To: Valve design
Subject: DN50 PN16 gate valve, kick-off

Water utilities and sewage works ask us for a small isolating valve for their pump houses and chambers. We will make a flanged, hand-operated gate valve with a rubber-faced wedge, DN50 PN16, about 5,000 a year. It sells in the middle of the market, so cost matters, but a leak in a flooded chamber costs the customer more than the valve.

**Pipe side**
- Face to face 150 mm (EN 558 series 14), within 2 mm.
- Flanges to EN 1092-2 PN16 DN50: rim 165 mm, four 19 mm holes on a 125 mm circle straddling the centre lines, raised face 99 x 3 mm.
- Open, it passes a 45 mm ball and has no pocket in its floor where grit can settle.

**Duty**
- Drinking water and neutral sewage, up to 60 °C and 16 bar, from either side.
- Shell test 24 bar, seat test 17.6 bar.
- Worked about once a year, in damp, dirty places. It must still turn after years of standing.

**Operation**
- Clockwise shuts. It stays where it is left.
- At least ten turns from open to shut, so that nobody slams a water column.
- Shuts against full pressure with at most 40 N·m, and at that torque no more than 300 N a hand, using two hands.
- Takes 40 N·m either way without damage, also with the wedge stuck.
- The stem's end also takes the usual key cap: tapered square, 14.3 mm at the tip, 3° a side, tapped M8.

**Room and handling**
- At most 270 mm from bore axis to top, open or shut. Nothing on top may sweep more than a 220 mm circle.
- At most 12 kg, for one fitter.
- Stem seals renewable with the line drained and the valve in the pipe.

We have lathes, mills, assembly and pressure-test benches. Outside we can buy plastic and rubber mouldings, pressings, forgings, iron and non-ferrous castings, bar, tube, springs, coatings and standard parts.

The designer's answer:

### What the pressure and the hands ask for

At 16 bar the 50 mm bore puts 1.6 × 1,963 = 3.1 kN on the shut wedge. While the wedge crosses the flow, its guides carry that push. With friction of 0.3 they resist with 0.9 kN. Pressure on the 20 mm stem adds 0.5 kN at its collar, and I allow about 2 kN to squeeze the rubber. For thread and collar alike I therefore reckon with about 3.5 kN.

The other load case is the fitter who leans on the wheel at 40 N·m, perhaps on a wedge that has stuck. That load sizes the stem, nut and wedge.

### Keeping the top below 270 mm

A rising stem shows the wedge's position and keeps its thread out of the water. But the wedge travels 53 mm, and this valve already stands 251 mm above the bore axis. A stem that rose with the wedge would reach 304 mm. So the stem only turns, and a nut climbs it with the wedge. The thread then lives in the water, which decides the materials: a stainless 420 stem in a brass nut.

The stem's end stays 30 mm above the bore axis. As the wedge rises, the stem passes down inside it, so the wedge has a passage right through.

### Thread: slow, and it stays put

Tr18x4, single start, gives 53 / 4 = 13.25 turns. Two starts would give 6.6 turns and miss the ten. The lead angle is about 4.5°, under the friction angle of about 7° for greased brass on steel, so no latch is needed. The thread is left-hand because the stem cannot move along its axis and clockwise must send the nut down.

Thread and collar together need about 3 N·m per kN: 1.7 mm of effective radius in the thread and 1.3 mm at the collar. Shutting takes 3.5 × 3 = 10.5 N·m, plus seal drag. At 40 N·m the stem pushes or pulls with about 13 kN. If the PTFE slides at 0.05 instead of 0.1, that grows to 40 / 2.35 = 17 kN.

The smallest section is the 13.3 mm neck above the thread. There 17 kN gives 122 MPa, and with the thread's torque about 165 MPa combined; 420 yields at about 345 MPa even when annealed.

### A wedge that rubs only at the end

The seats lean 6° each. Drawn rubber and seat overlap by 1 mm, and the 0.25 mm epoxy makes that 1.25 mm in rubber 4.5 mm thick, or 28%. With the wedge in the middle, the faces are free after 1.25 / tan 6° = 12 mm of lift. Parallel faces would rub through most of the stroke.

At the bottom the rubber seals on the round floor of the bore itself, so there is no groove to collect grit. The squeezed rubber is also the shut stop. The open stop is the wedge's rubber top against the bonnet's roof.

The core is ductile iron with EPDM vulcanised all round, 2 mm at least. EPDM suits hot and treated water and neutral sewage, but oil swells it, so the sewage works must be asked what theirs carries.

### Guides that do not crush

Rubber-covered tongues in the body's channels would be the cheapest guides. But each side carries half of 3.1 kN on a flat of about 4 x 45 mm, near 9 MPa, and soft rubber would crush and let the wedge cock. I put a closed PA6 cap, 14 mm thick and 50 mm long, on each iron tongue. The coated channel is 15 mm wide, so the wedge can still tilt about 1 mm in 50, a little over 1°. The seat edges are rounded at 2 mm and the rubber rings at 1 mm, so that the rings slide on without being cut.

### The nut floats

A thread cut in the wedge's iron would rust, and would bend the stem whenever pressure pushes the wedge downstream. Instead a forged brass block, 38 x 36 x 22 mm, lies loose in a rubber-lined window that stops it turning. It bears on about 770 mm² each way: 4.5 MPa in work and 22 MPa at the limit. The window's 2 mm of rubber would crush at that, so it needs hard pads above and below the nut, which aren't in the model yet.

When the wedge sticks, the bridge over the window takes the whole pull, and the stem's passage leaves it only 4 mm of iron each side. At 10.5 mm high I estimate a local peak of 345 to 415 MPa there at 40 N·m, enough to yield common ductile iron. So the bridge is 18.5 mm high, and body and stem are 8 mm longer for it. The 13.3 kN bends it by about 93 N·m, of which the posts beside the window take some 25. The other 68 N·m on two strips of 4 x 18.5 mm make 150 MPa, and up to 1.7 times that, about 250 MPa, at the passage's edge. The core is cast in EN-GJS-500-7, which yields at 320 MPa. At 17 kN the peak reaches that too, so the bridge must get thicker before release. In normal work the peak stays under 70 MPa.

### Thrust and sealing in the neck

The stem's collar runs between two PTFE washers in a 32 mm pocket, closed by a brass gland screwed in with M36x1.5. The end play is 0.25 mm, set by machined faces only. At 17 kN the upper washer carries 38 MPa, on the 453 mm² of the gland's foot. Open PTFE would creep at that load, so the gaps round it are 0.1 mm at most. Even shut in it bears only about 30 MPa, so the washers need a filled grade or more area.

Water climbing the stem meets a U-ring first, then three O-rings. Two more O-rings close the way round the gland. Their squeeze is 18 to 20%. A wiper and a nitrile cap keep dirt out. With wheel and cap off, the gland unscrews and brings its rings with it.

### Closing the body without exposed threads

Four M10 screws go into blind holes, their heads sunk in the bonnet's bosses. Through-bolts would leave nuts and threads in the wet. At 16 bar the area inside the gasket's line, 4,430 mm², lifts with 7.1 kN, and shutting at 40 N·m adds up to 17 kN. That is 6 kN a screw, against a planned preload of 20 kN. The gasket is a bead in a groove, pressed from 4.2 to 3.4 mm, so the coated faces meet flat and carry the clamping. Polyurethane poured over the heads keeps water out.

### Wheel

At 40 N·m, hands on the middle of a 195 mm wheel's rim, 173 mm apart, each push 231 N. A 150 mm wheel with the same rim would need 312 N. The upper limit is the 220 mm circle.

### How 5,000 a year shapes the pieces

- **Body, bonnet, wheel and wedge core** are sand-cast ductile iron. This volume doesn't ask for permanent moulds, and cores form the hollows. The outsides have draft. Body seats and guide ribs stay as cast, which is why the shoes have real play. Body and bonnet get 0.25 mm of epoxy.
- **Stem and gland** are turned from bar, and the **thrust washers** from PTFE tube.
- **Nut**: hot forged, then bored and threaded.
- **Shoes**: injection moulded. They also locate the core in the rubber mould, so no pin has to pierce the skin.
- **Gasket, U-ring, wiper and cap**: compression moulded.
- **Name disc**: stamped.

Bought: five O-rings, four M10x25 socket screws, the M8x20 wheel screw and its washer.

### Assembly

1. Snap the U-ring into the bonnet from below. From above fit washer, stem, washer and the gland with its rings, secured with thread locker.
2. Stretch the gasket into its groove. Slide the nut into the wedge and run it onto the stem.
3. Wind the wedge up a few turns, lower the head into the body and tighten the four screws crosswise.
4. Fit cap, wheel, disc, washer and screw, the screw with thread locker.
5. Test shell, seat and torque, then pour the plugs.

### Check against the brief

| Target | Verdict |
|---|---|
| Face to face 150 mm | met: 150 mm drawn |
| Flange rim, holes, raised face | met: 165 mm, 4 x 19 on 125 mm, 99 x 3 mm |
| Flange thickness to EN 1092-2 | met: 19 mm with the raised face |
| 45 mm ball, no pocket | met: 49.5 mm coated; the open wedge is 2 mm above the bore |
| Shell 24 bar, seat 17.6 bar both ways | to be tested |
| 60 °C, drinking water, years of standing | to be tested |
| Clockwise shuts, stays put | met: left-hand thread, 4.5° lead |
| Ten turns or more | met: 13.25 |
| 40 N·m to shut | to be tested; 10 to 15 expected |
| 300 N a hand | met: 231 N |
| 40 N·m without damage | not met yet: on a stuck wedge 250 to 320 MPa expected in the bridge, which yields at 320; bridge, washers and nut window to be strengthened, then tested |
| Key cap square | met: 14.3 mm at the tip, 3° a side, M8 |
| 270 mm high | met: 251 mm, open and shut |
| 220 mm circle | met: 195 mm |
| 12 kg | to be checked on the first castings: about 11.6 kg as drawn |
| Seals renewable in the pipe | met: O-rings with the gland; the U-ring only with the bonnet off |
| Mid-market cost | not costed; bought pieces still to be quoted |

A 16 mm flange would save about 0.7 kg, but it would fall 3 mm short of the standard. Behind the upper holes the full 19 mm leaves about 26 mm to the body, of which an M16 nut and washer take 18. The weakest metal part is the wedge's bridge over the nut. Its stress is only estimated, so a stuck-wedge test must settle it once it is thicker. CW617N brass also doesn't resist dezincification, so the nut must change to a resistant brass such as CW602N. The poured plugs must be dug out before the bonnet can come off.

design.py (build123d, millimetres) builds the pieces and their assembly, and ends with product, the parts list, where each made piece names the folder of its shop programs. Its other words: bodies: what moves as one, the first standing still; joins: how the copies of a body hold; joints: a tree, each at 0 in the pose drawn; holds_by: the pair that keeps a setting, or hand, or load; stops: copies that meet at the end of a range; couples: gears, screws, belts and cables; order: each copy with the way it comes from, and how far; show: about six seconds of the product at work; stands: false if it is held, hung or bolted down; mounted: what a wall, door or bench holds; in_place: wound, tied or threaded where it sits; yearly: how many are made in a year; spec: the ratings, loads, sizes and flows of such a product.

FILE: design.py
"""Flanged resilient wedge gate valve, DN50 PN16, with a non-rising stem."""
from math import cos, pi, radians, sin, tan

from build123d import *


# Pipe ends: rim, holes and raised face mate with EN 1092-2 PN16 DN50; face to face EN 558 series 14
LENGTH, FLANGE_D = 150, 165
FLANGE_T, FLANGE_BLEND = 19, 8
FACE_D, FACE_H = 99, 3
FACE_GROOVES, FACE_GROOVE_DEPTH = (36.5, 42), 0.3
FACE_GROOVE_R, FACE_GROOVE_SLOPE = 0.8, 3  # the grooves have the form of the facing tool's tip
BOLT_CIRCLE, BOLT_HOLE = 125, 19
MOUTH_D = 58
BORE_D, THROAT, SEAT_R = 50, 25, 2  # the straight bore under the wedge, half its length, its edge at the seats
WALL, DRAFT = 6.5, 1.2
COAT = 0.25  # epoxy on every wetted face of body and bonnet; the iron is drawn without it and leaves it room

# Body: heights above the bore's axis
JOINT, LIP_T, BAND_Z = 106, 9, 71
CHEST_X, CHEST_Y, CHEST_R = 46.5, 25, 8
SCREW_X, SCREW_Y, LIP_R, BAND_R, CROWN = 42, 28, 13, 9, 1.5
SEAT_Y, SEAT_SLOPE, FLANK = 18.5, 6, 40  # half the gap between the seats at the axis, and two angles
ROOM_X, ROOM_Y, ROOM_R = 40, 24, 20  # wedge chamber
GUIDE_X, GUIDE_GAP, GUIDE_T = 33, 15.5, 5  # ribs either side of the wedge's shoes
SCREW_D, SCREW_PITCH, SCREW_L, TAP_DEPTH, DRILL_DEPTH = 10, 1.5, 25, 18, 21

# Bonnet: heights above the joint
PLATE_T, BOSS_R, BOSS_H, NECK_H, NECK_D = 10, 12.3, 27, 80, 47
DOME = [(0, 51, 27.2, 2.9), (8, 49.5, 26.7, 2.9), (16, 47, 26.2, 2.8), (24, 42.5, 25.8, 2.7),  # height, half length, half width, fullness
        (31, 37, 25.6, 2.5), (37, 31, 25.4, 2.2), (42, 27, 25.2, 2.05), (46, 25.5, 25.05, 2), (50, 24.9, 24.9, 2)]
PLUG_D, SEAM_H, SEAM_W = 17.5, 1.2, 2  # the seam: an open gap round the raised joint face
SCREW_HOLE, SCREW_SEAT = 11, 10
VAULT = [(0, 40.5, 22, 18), (7, 40, 21.5, 18), (17, 35.5, 20, 12), (25, 30, 19.5, 11)]  # height, half length, half width, corner
GROOVE_OFF, GROOVE_W, GROOVE_DEPTH = 4, 4, 3.4  # gasket groove, round the chamber
BEAD_W, BEAD_H = 2.5, 4.2  # the gasket before it is squeezed
CUP_D, CUP_W, CUP_Z, CUP_MOUTH = 27.5, 5.5, 33.5, 25.5  # coated groove of the lower seal, which snaps in from below
PASS_D, SHOULDER, POCKET_D = 20.1, 42.5, 32  # stem passage and collar pocket, dry between the seals
GLAND_THREAD, GLAND_PITCH, THREAD_Z, RELIEF_D, RELIEF_W = 36, 1.5, 65, 37.2, 3
RIM_SEAT, LEAD_IN, LEAD_ANGLE = 4, 1.5, 20  # depth of the rim O-ring's seat; lead-ins for the seals

# Stem: heights above the collar's underside
STEM_D, PLAY, STEM_TOP, STEM_TIP = 20, 0.08, 89, -120
COLLAR_D, COLLAR_H, END_PLAY = 31.8, 8, 0.25
THRUST_D, THRUST_T = 31.9, 1.5
SQUARE, SQUARE_L, SQUARE_TAPER, RUN_OUT = 14.3, 29, 3, 8
TR_D, TR_PITCH, TR_END, TR_RELIEF, TR_NECK = 18, 4, -22, 6, 13.3  # ISO 2904 Tr18x4, left hand
TR_ROOT, TR_BORE, TR_NUT_D, TR_GAP, TR_NUT_GAP = 13.5, 14, 18.5, 1.5, 1.4  # gaps: the grooves' floors
WHEEL_SCREW, WHEEL_SCREW_L, STEM_TAP, STEM_PILOT, STEM_DRILL = 8, 20, 20, 6.8, 24

# Gland nut: heights above the neck
GLAND_D, GLAND_RIM, CAP_D = 46, 3, 42.5
HEAD_D, HEAD_TOP, HEAD_FLATS = 38, 11, 32
STEM_RING, CORD, RING_W, RING_DEPTH, RINGS_Z = 19.5, 2.5, 3.3, 2, (-14, -8, -2)  # O-ring grooves
SPIGOT_RING_Z, SPIGOT_TOP, UNDERCUT_D, HEAD_CORD = -22, -16, 34, 2
CAP_GROOVE_D, FOOT_EDGE = 36, 0.2  # takes the bead in the cap's skirt; chamfers on the foot
WIPER_D, WIPER_H, CAP_T, CAP_BORE, GRIP = 26, 4, 2.5, 37, 0.4  # grip: how far a rubber lip is pressed

# Wedge and nut: heights above the bore's axis, when shut
SQUEEZE, SKIN, SEAL_T, SEAL_R = 1, 2, 4.5, 1  # rubber: pressed in, all over, at the seals, their edges
DISC_R, PANEL_R, LIP_Y, PASSAGE_D, TUBE_D = 31, 23, 9, 20, 36
SHOE_X, SHOE_Z, SHOE_T, SHOE_WALL, SHOE_DRAFT = (29, 39), (1, 51), 14, 2.5, 0.6  # nylon guide shoes
CAGE_X, CAGE_Y, CAGE_Z, CAGE_R, CAGE_EDGE = 31.5, 17, (-9.5, 78), 10, 4  # the frame round the nut, whose rubber top is the open stop
NUT_X, NUT_Y, NUT_Z, NUT_H, NUT_PLAY, FORGE_DRAFT = 19, 18, 33, 22, 0.5, 3

# Handwheel: heights above the hub's top
WHEEL_D, RIM_IN, RIM_TOP, RIM_LOW, WHEEL_PARTING = 195, 75.5, 9.5, -4, -2.5
HUB_D, HUB_H, DISH_R = 36, 24, 30
SPOKES, SPOKE_W, SPOKE_T = 4, (23, 17), 11.5
NOTCHES, NOTCH_R, NOTCH_DEPTH = 16, 6, 1.5
ARROW_R, ARROW_SPAN, ARROW_W, ARROW_H = 84, 23, 2.5, 0.8
SIGN_D, SIGN_AT = 10, 31
RIM_WALL, HUB_PROUD = 5, 2  # proud of the stem, so that the screw draws the hub onto the taper
SOCKET_R, CORNER_HOLE, CORNER_AT = 3, 5, 6.5  # reliefs for the corners of the square
WHEEL_TURN = -43
DISC_D, DISC_T = 43, 0.8
WASHER_D, WASHER_T, WASHER_HOLE = 28, 3, 9  # ISO 7094, for M8

AXIS = FLANGE_D / 2
SCREWS = [(x, y) for x in (-SCREW_X, SCREW_X) for y in (-SCREW_Y, SCREW_Y)]
SHAFT_D = STEM_D - PLAY
NECK = JOINT + NECK_H
COLLAR = JOINT + SHOULDER + THRUST_T
GLAND_FOOT = COLLAR + COLLAR_H + THRUST_T + END_PLAY - NECK
HUB = COLLAR + STEM_TOP + HUB_PROUD
STROKE = JOINT + VAULT[-1][0] - CAGE_Z[1]
TURNS = STROKE / TR_PITCH
NUT_PHASE = (COLLAR + STEM_TIP - NUT_Z + TR_PITCH * (0.5 + WHEEL_TURN / 360)) % TR_PITCH  # the nut's groove lies on the stem's crest
UP = (Align.CENTER, Align.CENTER, Align.MIN)


def rise(run, angle):
    return run * tan(radians(angle))


def turned(points, plane=Plane.XZ, axis=Axis.Z):
    """A body of revolution from its (radius, height) corners."""
    with BuildPart() as part:
        with BuildSketch(plane):
            Polygon(*points, align=None)
        revolve(axis=axis)
    return part.part


def prism(points, plane):
    """A profile run right through the valve, to trim with."""
    with BuildPart() as part:
        with BuildSketch(plane):
            Polygon(*points, align=None)
        extrude(amount=LENGTH, both=True)
    return part.part


def tapped(d, depth, pilot, pilot_depth):
    """A blind tapped hole down from z = 0, with the drill's point."""
    return turned([(0, 0), (d / 2, 0), (d / 2, -depth), (pilot / 2, -depth), (pilot / 2, -pilot_depth), (0, -pilot_depth - rise(pilot / 2, 20))])


def joint_outline(r):
    """The barrel-shaped outline of the bonnet joint, r outside the screws."""
    x, y = SCREW_X + r, SCREW_Y + r
    with BuildSketch() as sketch:
        with BuildLine():
            for k in (1, -1):
                corner = Vector(k * (x - CROWN), k * (y - CROWN / 4))
                Polyline(corner, (0, k * (y + CROWN)), (-corner.X, corner.Y))
                ThreePointArc(corner, (k * (x + CROWN), 0), (corner.X, -corner.Y))
        make_face()
        fillet([v for v in sketch.vertices() if abs(v.X) > 1], r)
    return sketch.sketch


def round_room(inner, outer):
    """A band round the wedge chamber, between two distances from it."""
    with BuildSketch() as sketch:
        for grow, mode in ((outer, Mode.ADD), (inner, Mode.SUBTRACT)):
            RectangleRounded(2 * (ROOM_X + grow), 2 * (ROOM_Y + grow), ROOM_R + grow, mode=mode)
    return sketch.sketch


def vee_outline(r, half, top, knee_r):
    """Seen along the bore: a floor of radius r, two flanks that leave it on a tangent, upright sides."""
    s, c = sin(radians(FLANK)), cos(radians(FLANK))
    knee = (half * s - r) / c
    with BuildSketch() as sketch:
        with BuildLine():
            ThreePointArc((-r * s, -r * c), (0, -r), (r * s, -r * c))
            Polyline((r * s, -r * c), (half, knee), (half, top), (-half, top), (-half, knee), (-r * s, -r * c))
        make_face()
        fillet([v for v in sketch.vertices() if abs(v.Y - knee) < 0.01], knee_r)
    return sketch.sketch


def between_seats(grow):
    """The taper between the two seats, grown on both faces."""
    side = [(SEAT_Y + grow + rise(z, SEAT_SLOPE), z) for z in (-BORE_D, 2 * JOINT)]
    return prism(side + [(-y, z) for y, z in side[::-1]], Plane.YZ)


def flange_profile():
    """(radius, distance from the valve's middle) over a flange's turned faces, from the raised face to the back."""
    end, back = LENGTH / 2, LENGTH / 2 - FLANGE_T
    return [(FACE_D / 2, end), (FACE_D / 2 + 2, end - FACE_H), (AXIS - 1, end - FACE_H), (AXIS, end - FACE_H - 1),
            (AXIS, back + 1.5), (AXIS - 2, back - 2.5)]


def pipe_end():
    """A flange and its neck. The body's mould parts at x = 0, so the flange's back has draft from there."""
    end, r = LENGTH / 2, BORE_D / 2 + WALL
    ridge = end - FLANGE_T - rise(BOLT_CIRCLE / 2 * sin(pi / 4), DRAFT)
    edge = ridge + rise(FLANGE_D, DRAFT)
    rim = flange_profile()
    with BuildPart() as part:
        add(turned([(0, end), *rim, (0, rim[-1][1])], Plane.XY, Axis.Y))
        add(prism([(0, ridge), (FLANGE_D, edge), (FLANGE_D, 0), (-FLANGE_D, 0), (-FLANGE_D, edge)], Plane.XY), mode=Mode.SUBTRACT)
        add(turned([(0, 0), (r, 0), (r, THROAT - WALL), (MOUTH_D / 2 + WALL, rim[3][1]), (0, rim[3][1])], Plane.XY, Axis.Y))
        fillet(part.edges(Select.NEW), FLANGE_BLEND)
    return part.part


def chest():
    """The outside of the wedge chamber, which narrows with the seats."""
    with BuildPart() as part:
        for z in (-BORE_D, JOINT - 1):
            y = CHEST_Y + rise(z, SEAT_SLOPE)
            edge = y - rise(AXIS, DRAFT)
            with BuildSketch(Plane.XY.offset(z)):
                Polygon((0, y), (-AXIS, edge), (-AXIS, -edge), (0, -y), (AXIS, -edge), (AXIS, edge), align=None)
        loft(ruled=True)
        with BuildSketch(Plane.XZ):
            add(vee_outline(BORE_D / 2 + WALL + 1.5, CHEST_X, JOINT, 12))
        extrude(amount=AXIS, both=True, mode=Mode.INTERSECT)
        fillet([e for e in part.edges() if (b := e.bounding_box()).size.Y < CHEST_Y and b.min.Z < BAND_Z and b.max.X - b.min.X + abs(b.min.X) > 1], CHEST_R)
    return part.part


def ledge(outline, low, top, edge):
    """A ledge round the chamber, whose underside has draft from x = 0."""
    with BuildPart() as part:
        with BuildSketch(Plane.XY.offset(top)):
            add(outline)
        extrude(amount=-JOINT)
        split(bisect_by=Plane.XY.rotated((0, -DRAFT, 0)).move(Pos(0, 0, low)))
        fillet(part.faces().sort_by(Axis.Z)[0].edges(), edge)
        split(bisect_by=Plane.YZ)
        mirror(about=Plane.YZ)
    return part.part


def body_outside():
    with BuildSketch() as bar:
        SlotCenterPoint((0, SCREW_Y + CROWN), (SCREW_X, SCREW_Y), 2 * BAND_R)
    band, end = ledge(bar.sketch, BAND_Z, JOINT - 1, 3), pipe_end()  # the bands carry the tapped holes
    with BuildPart() as lip:
        add(chest())
        add(ledge(joint_outline(LIP_R), JOINT - LIP_T, JOINT, 2))
        fillet(lip.edges(Select.NEW), 2.5)
    with BuildPart() as part:
        add(end)
        mirror(about=Plane.XZ)
        add(chest())
        fillet(part.edges(Select.NEW), 4)
        add([band, band.mirror(Plane.XZ)])
        fillet([e for e in part.edges(Select.NEW) if e.bounding_box().min.Z < JOINT - 2], 2)
        add(lip.part)
    return part.part


def waterway(past=0):
    """Bore and wedge chamber, with a channel each side for the wedge's shoes; past: how far it runs out of the body."""
    half = [(BORE_D / 2, THROAT), (MOUTH_D / 2, LENGTH / 2), (MOUTH_D / 2, LENGTH / 2 + past + 1), (0, LENGTH / 2 + past + 1)]
    bore = turned([(r, -y) for r, y in half[::-1]] + half, Plane.XY, Axis.Y)
    with BuildPart() as part:
        with BuildSketch(Plane.XY.offset(-BORE_D)):
            RectangleRounded(2 * ROOM_X, 2 * ROOM_Y, ROOM_R)
            with GridLocations(2 * (GUIDE_X + GUIDE_T), GUIDE_GAP + GUIDE_T, 2, 2):
                RectangleRounded(2 * GUIDE_T, GUIDE_T, 1, mode=Mode.SUBTRACT)
        extrude(amount=BORE_D + JOINT + past)
        add(between_seats(0), mode=Mode.INTERSECT)
        add(bore)
        fillet(part.edges(Select.NEW), SEAT_R)
        with BuildSketch(Plane.XZ):
            add(vee_outline(BORE_D / 2, ROOM_X, 2 * JOINT, 5))
        extrude(amount=THROAT, both=True, mode=Mode.INTERSECT)
        add(bore)
    return part.part


def face_groove(r):
    """A ring in the raised face, down from z = 0, that keys the pipe's gasket."""
    with BuildPart() as part:
        with BuildSketch(Plane.XZ):
            with BuildLine():
                arc = CenterArc((r, FACE_GROOVE_R - FACE_GROOVE_DEPTH), FACE_GROOVE_R, 180, 90)
                Polyline(arc @ 1, (r + FACE_GROOVE_R / rise(1, FACE_GROOVE_SLOPE), FACE_GROOVE_R - FACE_GROOVE_DEPTH), arc @ 0)
            make_face()
        revolve(axis=Axis.Z)
    return part.part


def make_body():
    hole = tapped(SCREW_D, TAP_DEPTH, SCREW_D - SCREW_PITCH, DRILL_DEPTH)
    with BuildPart() as part:
        add(body_outside())
        add(waterway(), mode=Mode.SUBTRACT)
        with Locations(Plane.XZ.offset(LENGTH / 2), Plane.XZ.reverse().offset(LENGTH / 2)):
            for r in FACE_GROOVES:
                add(face_groove(r), mode=Mode.SUBTRACT)
            with PolarLocations(BOLT_CIRCLE / 2, 4, 45):
                Hole(BOLT_HOLE / 2, FLANGE_T + 2)
        with Locations([(x, y, JOINT) for x, y in SCREWS]):
            add(hole, mode=Mode.SUBTRACT)
    return part.part


def oval(a, b, fullness):
    """A superellipse; a fullness of 2 gives an ellipse."""
    ways = [(cos(k * pi / 12), sin(k * pi / 12)) for k in range(24)]
    points = [Vector(a * c, b * s) / (abs(c) ** fullness + abs(s) ** fullness) ** (1 / fullness) for c, s in ways]
    return Face(Wire([Edge.make_spline(points, periodic=True, parameters=list(range(25)))]))


def bonnet_outside(stock=0):
    """Plate, dome, neck and four bosses, blended, on a raised joint face; stock: on that face and on top of the neck."""
    with BuildPart() as bosses:
        with BuildSketch():
            for x, y in SCREWS:
                SlotCenterPoint((0.9 * x, 0.9 * y), (x, y), 2 * BOSS_R)
        extrude(amount=BOSS_H, taper=DRAFT)
        fillet(bosses.edges().group_by(Axis.Z)[-1], 2)
    with BuildPart() as part:
        sections = [oval(*size).moved(Pos(0, 0, z)) for z, *size in DOME]
        loft(sections)
        loft([sections[-1], oval(NECK_D / 2, NECK_D / 2, 2).moved(Pos(0, 0, NECK_H + stock))], ruled=True)
        add(bosses.part)
        fillet([e for e in part.edges(Select.NEW) if e.bounding_box().max.Z > 1], 3)
        Box(LENGTH, LENGTH, PLATE_T, align=UP)
        fillet([e for e in part.edges(Select.NEW) if e.center().Z > 1 and e.length < LENGTH - 1], 3)
        with BuildSketch():
            add(joint_outline(LIP_R))
        extrude(amount=NECK_H + stock + 1, taper=DRAFT, mode=Mode.INTERSECT)
        fillet([e for e in part.edges(Select.NEW) if e.bounding_box().min.Z > PLATE_T - 1], 2.5)
        split(bisect_by=Plane.XY.offset(SEAM_H))
        with BuildSketch(Plane.XY.offset(SEAM_H)):
            add(joint_outline(LIP_R - SEAM_W))
        extrude(amount=-SEAM_H - stock, taper=2)
    return part.part


def vault():
    with BuildPart() as part:
        for z, x, y, r in VAULT:
            with BuildSketch(Plane.XY.offset(z)):
                RectangleRounded(2 * x, 2 * y, r)
        loft(ruled=True)
        fillet(part.edges().group_by(Axis.Z)[-1], 3)
    return part.part


def make_bonnet():
    """The flat joint face meets the body all round each screw; the gasket lies in its groove and takes no clamping load."""
    seat, low, relief, thread, pocket = NECK_H - RIM_SEAT, THREAD_Z - RELIEF_W, RELIEF_D / 2, GLAND_THREAD / 2, POCKET_D / 2
    cup, mouth, roof = CUP_D / 2, CUP_MOUTH / 2, VAULT[-1][0]
    bore = turned([(0, NECK_H), (relief + rise(LEAD_IN, LEAD_ANGLE), NECK_H), (relief, NECK_H - LEAD_IN), (relief, seat), (thread, seat),
                   (thread, THREAD_Z), (relief, THREAD_Z), (relief, low), (pocket + 1, low), (pocket, low - 2), (pocket, SHOULDER),
                   (PASS_D / 2, SHOULDER), (PASS_D / 2, CUP_Z + CUP_W), (cup, CUP_Z + CUP_W), (cup, CUP_Z), (mouth, CUP_Z),
                   (mouth, roof + LEAD_IN), (cup, roof), (cup, roof - 1), (0, roof - 1)])
    with BuildPart() as part:
        add(bonnet_outside())
        add([vault(), bore], mode=Mode.SUBTRACT)
        with BuildSketch():
            add(round_room(GROOVE_OFF - GROOVE_W / 2, GROOVE_OFF + GROOVE_W / 2))
        extrude(amount=GROOVE_DEPTH, mode=Mode.SUBTRACT)
        with Locations([(x, y, BOSS_H) for x, y in SCREWS]):
            CounterBoreHole(SCREW_HOLE / 2, PLUG_D / 2, BOSS_H - SCREW_SEAT)
    return part.part


def make_bonnet_gasket():
    """Stretched over the groove's inner wall, so that it stays in while the bonnet is lowered."""
    inner = GROOVE_OFF - GROOVE_W / 2 - GRIP / 2
    with BuildPart() as part:
        with BuildSketch():
            add(round_room(inner, inner + BEAD_W))
        extrude(amount=BEAD_H)
        fillet(part.edges().group_by(Axis.Z)[-1], 1.1)
    return part.part


def wedge_outline(floor, disc):
    with BuildSketch() as sketch:
        add(vee_outline(floor, disc, 0, 4))
        with BuildLine():
            arc = CenterArc((0, 0), disc, 0, 180)
            Line(arc @ 1, arc @ 0)
        make_face()
    return sketch.sketch


def tongue(inset):
    """A guide on the wedge's +x edge: the outside of its shoe or, inset by the shoe's wall, the iron in it."""
    (root, tip), (low, top) = SHOE_X, SHOE_Z
    with BuildPart() as part:
        with BuildSketch(Plane.YZ.offset(root - inset)):
            with Locations((0, (low + top) / 2)):
                Rectangle(SHOE_T - 2 * inset, top - low - 2 * inset)
        extrude(amount=tip - root, taper=SHOE_DRAFT)
        fillet(part.edges().group_by(Axis.X)[-1].filter_by(Axis.Y), 5 - inset)
        fillet([e for e in part.edges() if e.center().X > root and abs(e.center().Y) > 1], 1)
    return part.part


def cage(inset, draft=0):
    """The frame round the nut: the outside of the rubber or, inset by the skin, the iron in it."""
    low, top = CAGE_Z
    with BuildPart() as part:
        with BuildSketch(Plane.XZ) as sketch:
            with Locations((0, (low + top) / 2)):
                Rectangle(2 * (CAGE_X - inset), top - low - 2 * inset)
            fillet(sketch.vertices(), CAGE_R - inset)
        extrude(amount=CAGE_Y - inset, both=True, taper=draft)
        fillet(part.faces().filter_by(Axis.Y).edges(), CAGE_EDGE - inset)
    return part.part


def wedge_iron():
    """The wedge's casting before its passage and window are cored out."""
    with BuildPart() as part:
        with BuildSketch(Plane.XZ):
            add(wedge_outline(BORE_D / 2 + SQUEEZE - SEAL_T, DISC_R - SKIN))
        extrude(amount=ROOM_Y, both=True, taper=DRAFT)
        with BuildPart(mode=Mode.INTERSECT):
            add(between_seats(SQUEEZE - SEAL_T))
            Cylinder(TUBE_D / 2 - SKIN, LENGTH)
        Cylinder(TUBE_D / 2 - SKIN, CAGE_Z[1] - SKIN - 0.5, align=UP)  # the tube rises through the cage
        add(cage(SKIN, DRAFT))
        with PolarLocations(0, 2):
            add(tongue(SHOE_WALL))
    return part.part


def wedge_hollow(grow, half):
    """The nut's window and the stem's passage. The bridge over the window takes the opening pull on the nut's whole top."""
    with BuildPart() as part:
        with BuildSketch(Plane.XZ):
            with Locations((0, NUT_Z + (NUT_H + NUT_PLAY) / 2)):
                RectangleRounded(2 * (NUT_X + NUT_PLAY + grow), NUT_H + NUT_PLAY + 2 * grow, 1 + grow)
        extrude(amount=half, both=True)
        with Locations((0, 0, -NUT_Z)):
            Cylinder(PASSAGE_D / 2 + grow, NUT_Z + CAGE_Z[1] + half / 2, align=UP)
    return part.part


def make_wedge_core():
    with BuildPart() as part:
        add(wedge_iron())
        add(wedge_hollow(SKIN, ROOM_Y), mode=Mode.SUBTRACT)
    return part.part


def make_guide_shoe():
    """A closed nylon cap on each iron tongue. The rubber's mould holds the core by the two shoes, so no pin pierces the skin."""
    with BuildPart() as part:
        add(tongue(0))
        add([tongue(SHOE_WALL), cage(SKIN, DRAFT)], mode=Mode.SUBTRACT)
    return part.part


def wedge_outside():
    """Two sealing faces, each a ring on the seat and a lip on the floor; the edge between the lips is set back."""
    floor = BORE_D / 2 + SQUEEZE
    with BuildPart() as panels:
        Cylinder(PANEL_R, 2 * ROOM_Y, rotation=(90, 0, 0))
        add(between_seats(SQUEEZE - SKIN), mode=Mode.SUBTRACT)
    with BuildPart() as faces:
        with BuildSketch(Plane.XZ):
            add(wedge_outline(floor, DISC_R))
        extrude(amount=ROOM_Y, both=True)
        add(between_seats(SQUEEZE), mode=Mode.INTERSECT)
        add(panels.part, mode=Mode.SUBTRACT)
        fillet([e for ring in faces.faces() if ring.inner_wires() for e in ring.edges()], SEAL_R)
    with BuildPart() as part:
        with BuildSketch(Plane.XZ):
            add(wedge_outline(floor, DISC_R))
        extrude(amount=ROOM_Y, both=True)
        Cylinder(TUBE_D / 2, LENGTH, mode=Mode.INTERSECT)
        Cylinder(TUBE_D / 2, CAGE_Z[1], align=UP)
        add(faces.part)
        with BuildSketch(Plane.XZ):
            Rectangle(2 * CHEST_X, 2 * CHEST_X, align=(Align.CENTER, Align.MAX))
            add(wedge_outline(floor - SKIN, DISC_R + 1), mode=Mode.SUBTRACT)
        extrude(amount=LIP_Y, both=True, mode=Mode.SUBTRACT)
        add(cage(0))
        add(wedge_hollow(0, ROOM_Y), mode=Mode.SUBTRACT)
    return part.part


def make_wedge_rubber():
    with BuildPart() as part:
        add(wedge_outside())
        add(make_wedge_core(), mode=Mode.SUBTRACT)
        with PolarLocations(0, 2):
            add(make_guide_shoe(), mode=Mode.SUBTRACT)
    return part.part


def thread_turn(floor, mouth, gap):
    """One left-hand turn of a 30 degree groove, which starts on +x at z = 0."""
    wide = gap / 2 + rise(abs(mouth - floor), 15)
    with BuildPart() as part:
        with BuildLine():
            Helix(TR_PITCH, TR_PITCH, TR_BORE / 2, lefthand=True)
        with BuildSketch(Plane.XZ):
            Polygon((floor, -gap / 2), (mouth, -wide), (mouth, wide), (floor, gap / 2), align=None)
        sweep(is_frenet=True)
    return part.part


def make_stem():
    r, tr, root, collar, relief = SHAFT_D / 2, TR_D / 2, TR_ROOT / 2, COLLAR_D / 2, TR_END + TR_RELIEF
    neck, groove = TR_NECK / 2, thread_turn(root, tr + 0.3, TR_GAP)
    with BuildPart() as part:
        add(turned([(0, STEM_TIP), (root - 0.5, STEM_TIP), (tr, STEM_TIP + tr - root + 0.5), (tr, TR_END - tr + neck), (neck, TR_END),
                    (neck, relief), (tr, relief), (r, relief + 3), (r, 0), (collar, 0), (collar, COLLAR_H), (r, COLLAR_H), (r, STEM_TOP - 2),
                    (r - 1, STEM_TOP), (0, STEM_TOP)]))
        for z in range(STEM_TIP - TR_PITCH, TR_END + 1, TR_PITCH):
            add(groove.moved(Pos(0, 0, z)), mode=Mode.SUBTRACT)
        with BuildSketch(Plane.XZ) as flat:  # a flat of the tapered square, and the cutter's run-out
            with Locations(Location((SQUARE / 2, STEM_TOP), SQUARE_TAPER)):
                with Locations((RUN_OUT, 0)):
                    SlotCenterToCenter(2 * SQUARE_L - RUN_OUT, 2 * RUN_OUT, rotation=90)
        cut = extrude(amount=STEM_D, both=True, mode=Mode.PRIVATE)
        with PolarLocations(0, 4):
            add(cut, mode=Mode.SUBTRACT)
        add(tapped(WHEEL_SCREW, STEM_TAP, STEM_PILOT, STEM_DRILL).moved(Pos(0, 0, STEM_TOP)), mode=Mode.SUBTRACT)
    return part.part


def nut_forging():
    with BuildPart() as part:
        with BuildSketch(Plane.XY.offset(NUT_H / 2)):
            RectangleRounded(2 * NUT_X, 2 * NUT_Y, 3)
        extrude(amount=NUT_H / 2, both=True, taper=FORGE_DRAFT)
        fillet(part.faces().filter_by(Axis.Z).edges(), 1.5)
        with Locations(Plane.XY, Plane.XY.offset(NUT_H).reverse()):  # dimples, which chamfer the thread's ends
            Cone(TR_NUT_D / 2 + 0.25, TR_BORE / 2 - 1, 3.5, align=UP, mode=Mode.SUBTRACT)
    return part.part


def make_stem_nut():
    groove = thread_turn(TR_NUT_D / 2, TR_BORE / 2 - 0.3, TR_NUT_GAP)
    with BuildPart() as part:
        add(nut_forging())
        Hole(TR_BORE / 2)
        for k in range(-2, NUT_H // TR_PITCH + 1):
            add(groove.moved(Pos(0, 0, NUT_PHASE + k * TR_PITCH)), mode=Mode.SUBTRACT)
    return part.part


def ring(inner, outer, height):
    with BuildPart() as part:
        Cylinder(outer / 2, height, align=UP)
        Hole(inner / 2)
    return part.part


def make_gland_nut():
    bore, spigot, thread, under, rim, head = STEM_D / 2, (POCKET_D - PLAY) / 2, GLAND_THREAD / 2, UNDERCUT_D / 2, GLAND_D / 2, HEAD_D / 2
    with BuildPart() as part:
        add(turned([(bore, GLAND_FOOT), (spigot, GLAND_FOOT), (spigot, SPIGOT_TOP), (thread - 1, SPIGOT_TOP), (thread, SPIGOT_TOP + 1),
                    (thread, -RIM_SEAT), (under, -RIM_SEAT), (under, 0), (rim, 0), (rim, GLAND_RIM - 0.3), (rim - 0.3, GLAND_RIM),
                    (head, GLAND_RIM), (head, HEAD_TOP - 0.5), (head - 0.5, HEAD_TOP), (WIPER_D / 2, HEAD_TOP), (WIPER_D / 2, HEAD_TOP - WIPER_H),
                    (bore, HEAD_TOP - WIPER_H)]))
        chamfer(part.edges().group_by(Axis.Z)[0], FOOT_EDGE)
        with Locations([(0, 0, z) for z in RINGS_Z]):
            Cylinder(bore + RING_DEPTH, RING_W, mode=Mode.SUBTRACT)
        add(ring(POCKET_D - 2 * RING_DEPTH, GLAND_D, RING_W).moved(Pos(0, 0, SPIGOT_RING_Z - RING_W / 2)), mode=Mode.SUBTRACT)
        add(ring(CAP_GROOVE_D, GLAND_D, RELIEF_W).moved(Pos(0, 0, GLAND_RIM)), mode=Mode.SUBTRACT)
        with BuildSketch(Plane.XY.offset(GLAND_RIM)):  # spanner flats
            Circle(GLAND_D)
            Rectangle(GLAND_D, HEAD_FLATS, mode=Mode.SUBTRACT)
        extrude(amount=HEAD_TOP, mode=Mode.SUBTRACT)
    return part.part


def make_thrust_washer():
    """It fills the room between stem and pocket, whose gaps are 0.1 at most: PTFE that is shut in bears 30 MPa without flowing."""
    return ring(PASS_D, THRUST_D, THRUST_T)


def make_lower_seal():
    """A U-ring, open toward the water, whose lips stand out to press on the stem and the coated groove."""
    inner, outer, top = SHAFT_D / 2, CUP_D / 2 - COAT, CUP_W - 2 * COAT - 0.4
    return turned([(inner - GRIP, 0), (inner + 0.9, 0), (inner + 1.2, top / 2), (outer - 1.2, top / 2), (outer - 0.9, 0), (outer + GRIP, 0),
                   (outer, top), (inner, top)])


def make_wiper():
    inner, outer = SHAFT_D / 2, WIPER_D / 2 + GRIP / 2
    return turned([(inner + 0.3, 0), (outer, 0), (outer - 0.1, WIPER_H), (inner - GRIP, WIPER_H)])


def make_dust_cap():
    inner, skirt, roof = (SHAFT_D - GRIP) / 2, CAP_BORE / 2, HEAD_TOP - GLAND_RIM
    top, bead = roof + CAP_T, CAP_GROOVE_D / 2
    with BuildPart() as part:
        add(turned([(bead + 0.5, 0), (CAP_D / 2, 0), (CAP_D / 2 - 0.3, top), (inner + CAP_T, top), (inner + CAP_T - 0.5, top + 3),
                    (inner, top + 3), (inner, roof), (skirt, roof), (skirt, RELIEF_W), (bead, RELIEF_W - 0.3), (bead, 1)]))
        fillet(part.edges().filter_by(GeomType.CIRCLE).filter_by_position(Axis.Z, top - 0.01, top + 0.01), 1)
    return part.part


def arrow():
    """The cast double arrow; its anticlockwise end points at a ring (open), its clockwise end at a disc (shut)."""
    with BuildSketch() as sketch:
        with BuildLine():
            CenterArc((0, 0), ARROW_R, 4 - ARROW_SPAN, 2 * ARROW_SPAN - 8)
        trace(line_width=ARROW_W)
        for way in (1, -1):
            with PolarLocations(ARROW_R, 1, way * (ARROW_SPAN - 3)):
                RegularPolygon(4, 3, rotation=90 * way)
            with PolarLocations(ARROW_R, 1, way * SIGN_AT):
                Circle(SIGN_D / 2)
        with PolarLocations(ARROW_R, 1, SIGN_AT):
            Circle(SIGN_D / 2 - 2, mode=Mode.SUBTRACT)
    return sketch.sketch


def wheel_casting():
    r, hub, low = WHEEL_D / 2, HUB_D / 2, WHEEL_PARTING
    notch = turned([(0, RIM_LOW), (NOTCH_R + 0.2, RIM_LOW), (NOTCH_R, low), (NOTCH_R + 0.5, RIM_TOP), (0, RIM_TOP)])
    with BuildPart() as part:
        with BuildSketch(Plane.XZ) as section:
            Polygon((0, 0), (DISH_R, 0), (RIM_IN - 6, RIM_TOP), (r - 0.4, RIM_TOP), (r, low), (r - 1, RIM_LOW), (r - RIM_WALL, RIM_LOW),
                    (RIM_IN - 6, low - 0.5), (DISH_R + 3, -SPOKE_T), (hub + 0.5, -SPOKE_T), (hub, -HUB_H), (0, -HUB_H), align=None)
            fillet([v for v in section.vertices() if v.X > r - 1 and v.Y > 0], 8)
            fillet([v for v in section.vertices() if hub + 1 < v.X < RIM_IN], 30)
        revolve(axis=Axis.Z)
        with BuildSketch(Plane.XY.offset(low)) as windows:
            Circle(RIM_IN)
            Circle(hub + 2.5, mode=Mode.SUBTRACT)
            with PolarLocations(0, SPOKES):
                Polygon((0, -SPOKE_W[0] / 2), (r, -SPOKE_W[1] / 2 + 1), (r, SPOKE_W[1] / 2 - 1), (0, SPOKE_W[0] / 2), align=None, mode=Mode.SUBTRACT)
            fillet(windows.vertices(), 4)
        extrude(amount=HUB_H, both=True, taper=-2, mode=Mode.SUBTRACT)
        fillet([e for e in part.edges(Select.NEW) if (b := e.bounding_box()).min.Z > -0.1], 2.4)
        with PolarLocations(r + NOTCH_R - NOTCH_DEPTH, NOTCHES):
            add(notch, mode=Mode.SUBTRACT)
        with BuildSketch(Plane.XY.offset(RIM_TOP)):
            add(arrow())
        extrude(amount=ARROW_H)
    return part.part


def rim_channel():
    """The hollow under the rim."""
    inner, outer, roof = RIM_IN + RIM_WALL, WHEEL_D / 2 - RIM_WALL - NOTCH_DEPTH, RIM_TOP - RIM_WALL
    with BuildPart() as part:
        with BuildSketch(Plane.XZ) as section:
            Polygon((inner, RIM_LOW), (outer, RIM_LOW), (outer - 0.5, roof), (inner + 0.5, roof), align=None)
            fillet(section.vertices().group_by(Axis.Y)[-1], 3)
        revolve(axis=Axis.Z)
    return part.part


def socket_width(z):
    """Across the flats of the wheel's square, which is the stem's."""
    return SQUARE + 2 * rise(-HUB_PROUD - z, SQUARE_TAPER)


def make_handwheel():
    with BuildPart() as part:
        add(wheel_casting())
        add(rim_channel(), mode=Mode.SUBTRACT)
        for z in (0, -HUB_H):
            with BuildSketch(Plane.XY.offset(z)):
                RectangleRounded(socket_width(z), socket_width(z), SOCKET_R)
        loft(mode=Mode.SUBTRACT)
        with GridLocations(2 * CORNER_AT, 2 * CORNER_AT, 2, 2):
            Hole(CORNER_HOLE / 2)
    return part.part


def make_name_disc():
    return ring(WASHER_HOLE, DISC_D, DISC_T)


def make_wheel_washer():
    return ring(WASHER_HOLE, WASHER_D, WASHER_T)


def make_wheel_screw():
    """ISO 4017 M8."""
    with BuildPart() as part:
        with BuildSketch():
            RegularPolygon(6.5, 6, major_radius=False)
        extrude(amount=5.3)
        add(turned([(0, 0), (7.6, 0), (7.6, 4.7), (6.5, 5.3), (0, 5.3)]), mode=Mode.INTERSECT)
        with Locations((0, 0, -WHEEL_SCREW_L)):
            Cylinder(WHEEL_SCREW / 2, WHEEL_SCREW_L, align=UP)
    return part.part


def make_bonnet_screw():
    """ISO 4762 M10."""
    with BuildPart() as part:
        Cylinder(8, SCREW_D, align=UP)
        chamfer(part.edges().sort_by(Axis.Z)[-1], 0.8)
        with BuildSketch(Plane.XY.offset(SCREW_D)):
            RegularPolygon(4, 6, major_radius=False)
        extrude(amount=-5.5, mode=Mode.SUBTRACT)
        with Locations((0, 0, -SCREW_L)):
            Cylinder(SCREW_D / 2, SCREW_L, align=UP)
    return part.part


def make_screw_plug():
    """Fills the recess over a screw's head, level with the boss."""
    with BuildPart() as part:
        Cylinder(PLUG_D / 2, BOSS_H - SCREW_SEAT, align=UP)
        add(make_bonnet_screw(), mode=Mode.SUBTRACT)
    return part.part


def make_o_ring(bore, cord):
    with BuildPart() as part:
        Torus((bore + cord) / 2, cord / 2)
    return part.part


def at(z, x=0, y=0, turn=0):
    """A place z above the bore's axis."""
    return Location((x, y, AXIS + z), (0, 0, turn))


if __name__ == "__main__":
    thrust_washer, stem_ring = make_thrust_washer(), make_o_ring(STEM_RING, CORD)
    bonnet_screw, screw_plug, guide_shoe = make_bonnet_screw(), make_screw_plug(), make_guide_shoe()
    assembly = Compound(children=[
        at(0) * make_body(),  # Body-1
        at(JOINT) * make_bonnet_gasket(),  # Bonnet gasket-1
        at(JOINT) * make_bonnet(),  # Bonnet-1
        *[at(JOINT + SCREW_SEAT, x, y) * bonnet_screw for x, y in SCREWS],  # Bonnet screw
        *[at(JOINT + SCREW_SEAT, x, y) * screw_plug for x, y in SCREWS],  # Screw plug
        at(0) * make_wedge_core(),  # Wedge core-1
        *[at(0, turn=turn) * guide_shoe for turn in (0, 180)],  # Guide shoe
        at(0) * make_wedge_rubber(),  # Wedge rubber-1
        at(NUT_Z) * make_stem_nut(),  # Stem nut-1
        at(COLLAR, turn=WHEEL_TURN) * make_stem(),  # Stem-1
        at(JOINT + CUP_Z) * make_lower_seal(),  # Lower seal-1
        *[at(z) * thrust_washer for z in (COLLAR - THRUST_T, COLLAR + COLLAR_H)],  # Thrust washer
        at(NECK) * make_gland_nut(),  # Gland nut-1
        *[at(NECK + z) * stem_ring for z in RINGS_Z],  # Stem O-ring
        at(NECK + SPIGOT_RING_Z) * make_o_ring(POCKET_D - 2 * RING_DEPTH, CORD),  # Spigot O-ring-1
        at(NECK - (RIM_SEAT + LEAD_IN) / 2) * make_o_ring(UNDERCUT_D, HEAD_CORD),  # Rim O-ring-1
        at(NECK + HEAD_TOP - WIPER_H) * make_wiper(),  # Wiper-1
        at(NECK + GLAND_RIM) * make_dust_cap(),  # Dust cap-1
        at(HUB, turn=WHEEL_TURN) * make_handwheel(),  # Handwheel-1
        at(HUB) * make_name_disc(),  # Name disc-1
        at(HUB + DISC_T) * make_wheel_washer(),  # Wheel washer-1
        at(HUB + DISC_T + WASHER_T, turn=10) * make_wheel_screw(),  # Wheel screw-1
    ])


def made(folder, material, finish, *threads):
    return {"folder": folder, "material": material, "finish": finish, **({"threads": list(threads)} if threads else {})}


def thread(male, d, pitch, start, end):
    return {"male": male, "d": d, "pitch": pitch, "from": [0, 0, start], "to": [0, 0, end]}


def put(name, way=(0, 0, 1), travel=40, **more):
    return {"put": name if isinstance(name, list) else [name], "from": list(way), "travel": travel, **more}


BLUE, DOWN, OPEN = "#1479dc paint", (0, 0, -1), 360 * TURNS
product = {
    "name": "Flanged resilient wedge gate valve DN50 PN16",
    "yearly": 5000,
    "pieces": {
        "Body": made("body", "ductile iron", BLUE),
        "Bonnet": made("bonnet", "ductile iron", BLUE, thread(False, GLAND_THREAD, GLAND_PITCH, NECK_H - RIM_SEAT, THREAD_Z)),
        "Bonnet gasket": made("bonnet_gasket", "rubber EPDM", "black rubber"),
        "Bonnet screw": {"bought": f"ISO4762 M{SCREW_D}x{SCREW_L}", "material": "stainless steel 304", "finish": "stainless steel"},
        "Screw plug": made("screw_plug", "cast polyurethane", "#c9d2c4 plastic"),
        "Wedge core": made("wedge_core", "ductile iron", "dark grey paint"),
        "Guide shoe": made("guide_shoe", "PA6", "white plastic"),
        "Wedge rubber": made("wedge_rubber", "rubber EPDM", "black rubber"),
        "Stem nut": made("stem_nut", "brass CW617N", "brass"),
        "Stem": made("stem", "stainless steel 420", "stainless steel"),
        "Lower seal": made("lower_seal", "rubber EPDM", "black rubber"),
        "Thrust washer": made("thrust_washer", "PTFE", "white plastic"),
        "Gland nut": made("gland_nut", "brass CW617N", "brass", thread(True, GLAND_THREAD, GLAND_PITCH, SPIGOT_TOP, -RIM_SEAT)),
        "Stem O-ring": {"bought": f"ORING {STEM_RING}x{CORD}", "material": "rubber EPDM"},
        "Spigot O-ring": {"bought": f"ORING {POCKET_D - 2 * RING_DEPTH}x{CORD}", "material": "rubber EPDM"},
        "Rim O-ring": {"bought": f"ORING {UNDERCUT_D}x{HEAD_CORD}", "material": "rubber EPDM"},
        "Wiper": made("wiper", "rubber EPDM", "black rubber"),
        "Dust cap": made("dust_cap", "rubber NBR", "black rubber"),
        "Handwheel": made("handwheel", "ductile iron", BLUE),
        "Name disc": made("name_disc", "stainless steel 304", "stainless steel"),
        "Wheel washer": {"bought": f"ISO 7094 washer {WASHER_HOLE} x {WASHER_D} x {WASHER_T}", "material": "stainless steel 304", "finish": "stainless steel", "grams": 13},
        "Wheel screw": {"bought": f"ISO4017 M{WHEEL_SCREW}x{WHEEL_SCREW_L}", "material": "stainless steel 304", "finish": "stainless steel"},
    },
    "bodies": {"housing": ["Body-1"],
               "spindle": ["Stem-1", "Handwheel-1", "Name disc-1", "Wheel washer-1", "Wheel screw-1"],
               "gate": ["Wedge core-1", "Guide shoe-1", "Guide shoe-2", "Wedge rubber-1", "Stem nut-1"]},
    "joins": [*[["Wedge rubber-1", insert, "overmould"] for insert in ("Wedge core-1", "Guide shoe-1", "Guide shoe-2")],
              ["Dust cap-1", "Gland nut-1", "snap"],
              ["Gland nut-1", "Bonnet-1", "glue"], ["Wheel screw-1", "Stem-1", "glue"],  # screwed, with a thread locker that a spanner undoes
              *[[f"Screw plug-{k}", "Bonnet-1", "glue"] for k in range(1, 5)]],
    "joints": [{"name": "wheel", "type": "hinge", "on": "housing", "moves": "spindle", "at": [0, 0, AXIS + COLLAR], "axis": [0, 0, 1], "range": [0, OPEN],
                "holds_by": ["Stem nut-1", "Stem-1"]},  # the thread locks itself
               {"name": "lift", "type": "slide", "on": "housing", "moves": "gate", "at": [0, 0, AXIS], "axis": [0, 0, 1], "range": [0, STROKE]}],
    "couples": [{"follows": "lift", "drive": "wheel", "ratio": TR_PITCH / 360, "between": ["Stem nut-1", "Stem-1"], "left": True}],
    "stops": [{"joint": "lift", "at": 0, "between": ["Wedge rubber-1", "Body-1"]},
              {"joint": "lift", "at": STROKE, "between": ["Wedge rubber-1", "Bonnet-1"]}],
    "order": [
        {"group": "wedge", "steps": [{"put": ["Wedge core-1"]}, put("Guide shoe-1", (1, 0, 0)), put("Guide shoe-2", (-1, 0, 0)),
                                     put("Wedge rubber-1"),  # vulcanised round core and shoes, not slid on
                                     put("Stem nut-1", (0, 1, 0))]},
        {"group": "gland", "steps": [{"put": ["Gland nut-1"]}, put("Rim O-ring-1", DOWN), put("Spigot O-ring-1", DOWN),
                                     *[put(f"Stem O-ring-{k}") for k in (1, 2, 3)], put("Wiper-1")]},
        {"group": "head", "steps": [{"put": ["Bonnet-1"]}, put("Lower seal-1", DOWN),
                                    put("Thrust washer-1", travel=50), put("Stem-1", travel=168),
                                    put("Thrust washer-2", travel=90), put("@gland", travel=90), put("Bonnet gasket-1", DOWN, 88),
                                    put("@wedge", DOWN, 52, lead=-TR_PITCH, at=[0, 0, AXIS])]},
        {"put": ["Body-1"]}, put("@head", travel=138),  # the wedge is wound up a few turns for this
        put([f"Bonnet screw-{k}" for k in range(1, 5)], travel=50),
        put("Dust cap-1", travel=60), put("Handwheel-1"), put("Name disc-1"), put("Wheel washer-1"), put("Wheel screw-1"),
        {"put": [f"Screw plug-{k}" for k in range(1, 5)], "in_place": "poured"}],
    "show": [{"move": {"wheel": OPEN}, "seconds": 3.5}, {"move": {"wheel": 0}, "seconds": 3.5}],
    "stands": False, "mounted": ["Body-1"],
    "spec": {"size": [WHEEL_D, WHEEL_D, 333], "grams": 11600,
             "mates": [["Body-1", "PN16 flange 50", [0, way * LENGTH / 2, AXIS], [0, way, 0]] for way in (-1, 1)],
             "work": [{"drive": "wheel", "by": "hand", "out": "lift", "travel": STROKE, "newtons": 3500}],
             "loads": [{"in": "Body-1", "bar": 16}, {"in": "Bonnet-1", "bar": 16}, {"joint": "wheel", "newton_metres": 40}],
             "flows": [{"of": "water", "bar": 16, "in": [0, 3 - LENGTH / 2, AXIS], "out": [0, LENGTH / 2 - 3, AXIS],
                        "open": {"wheel": OPEN}, "shut": {"wheel": 0}, "bore": BORE_D}]},
}
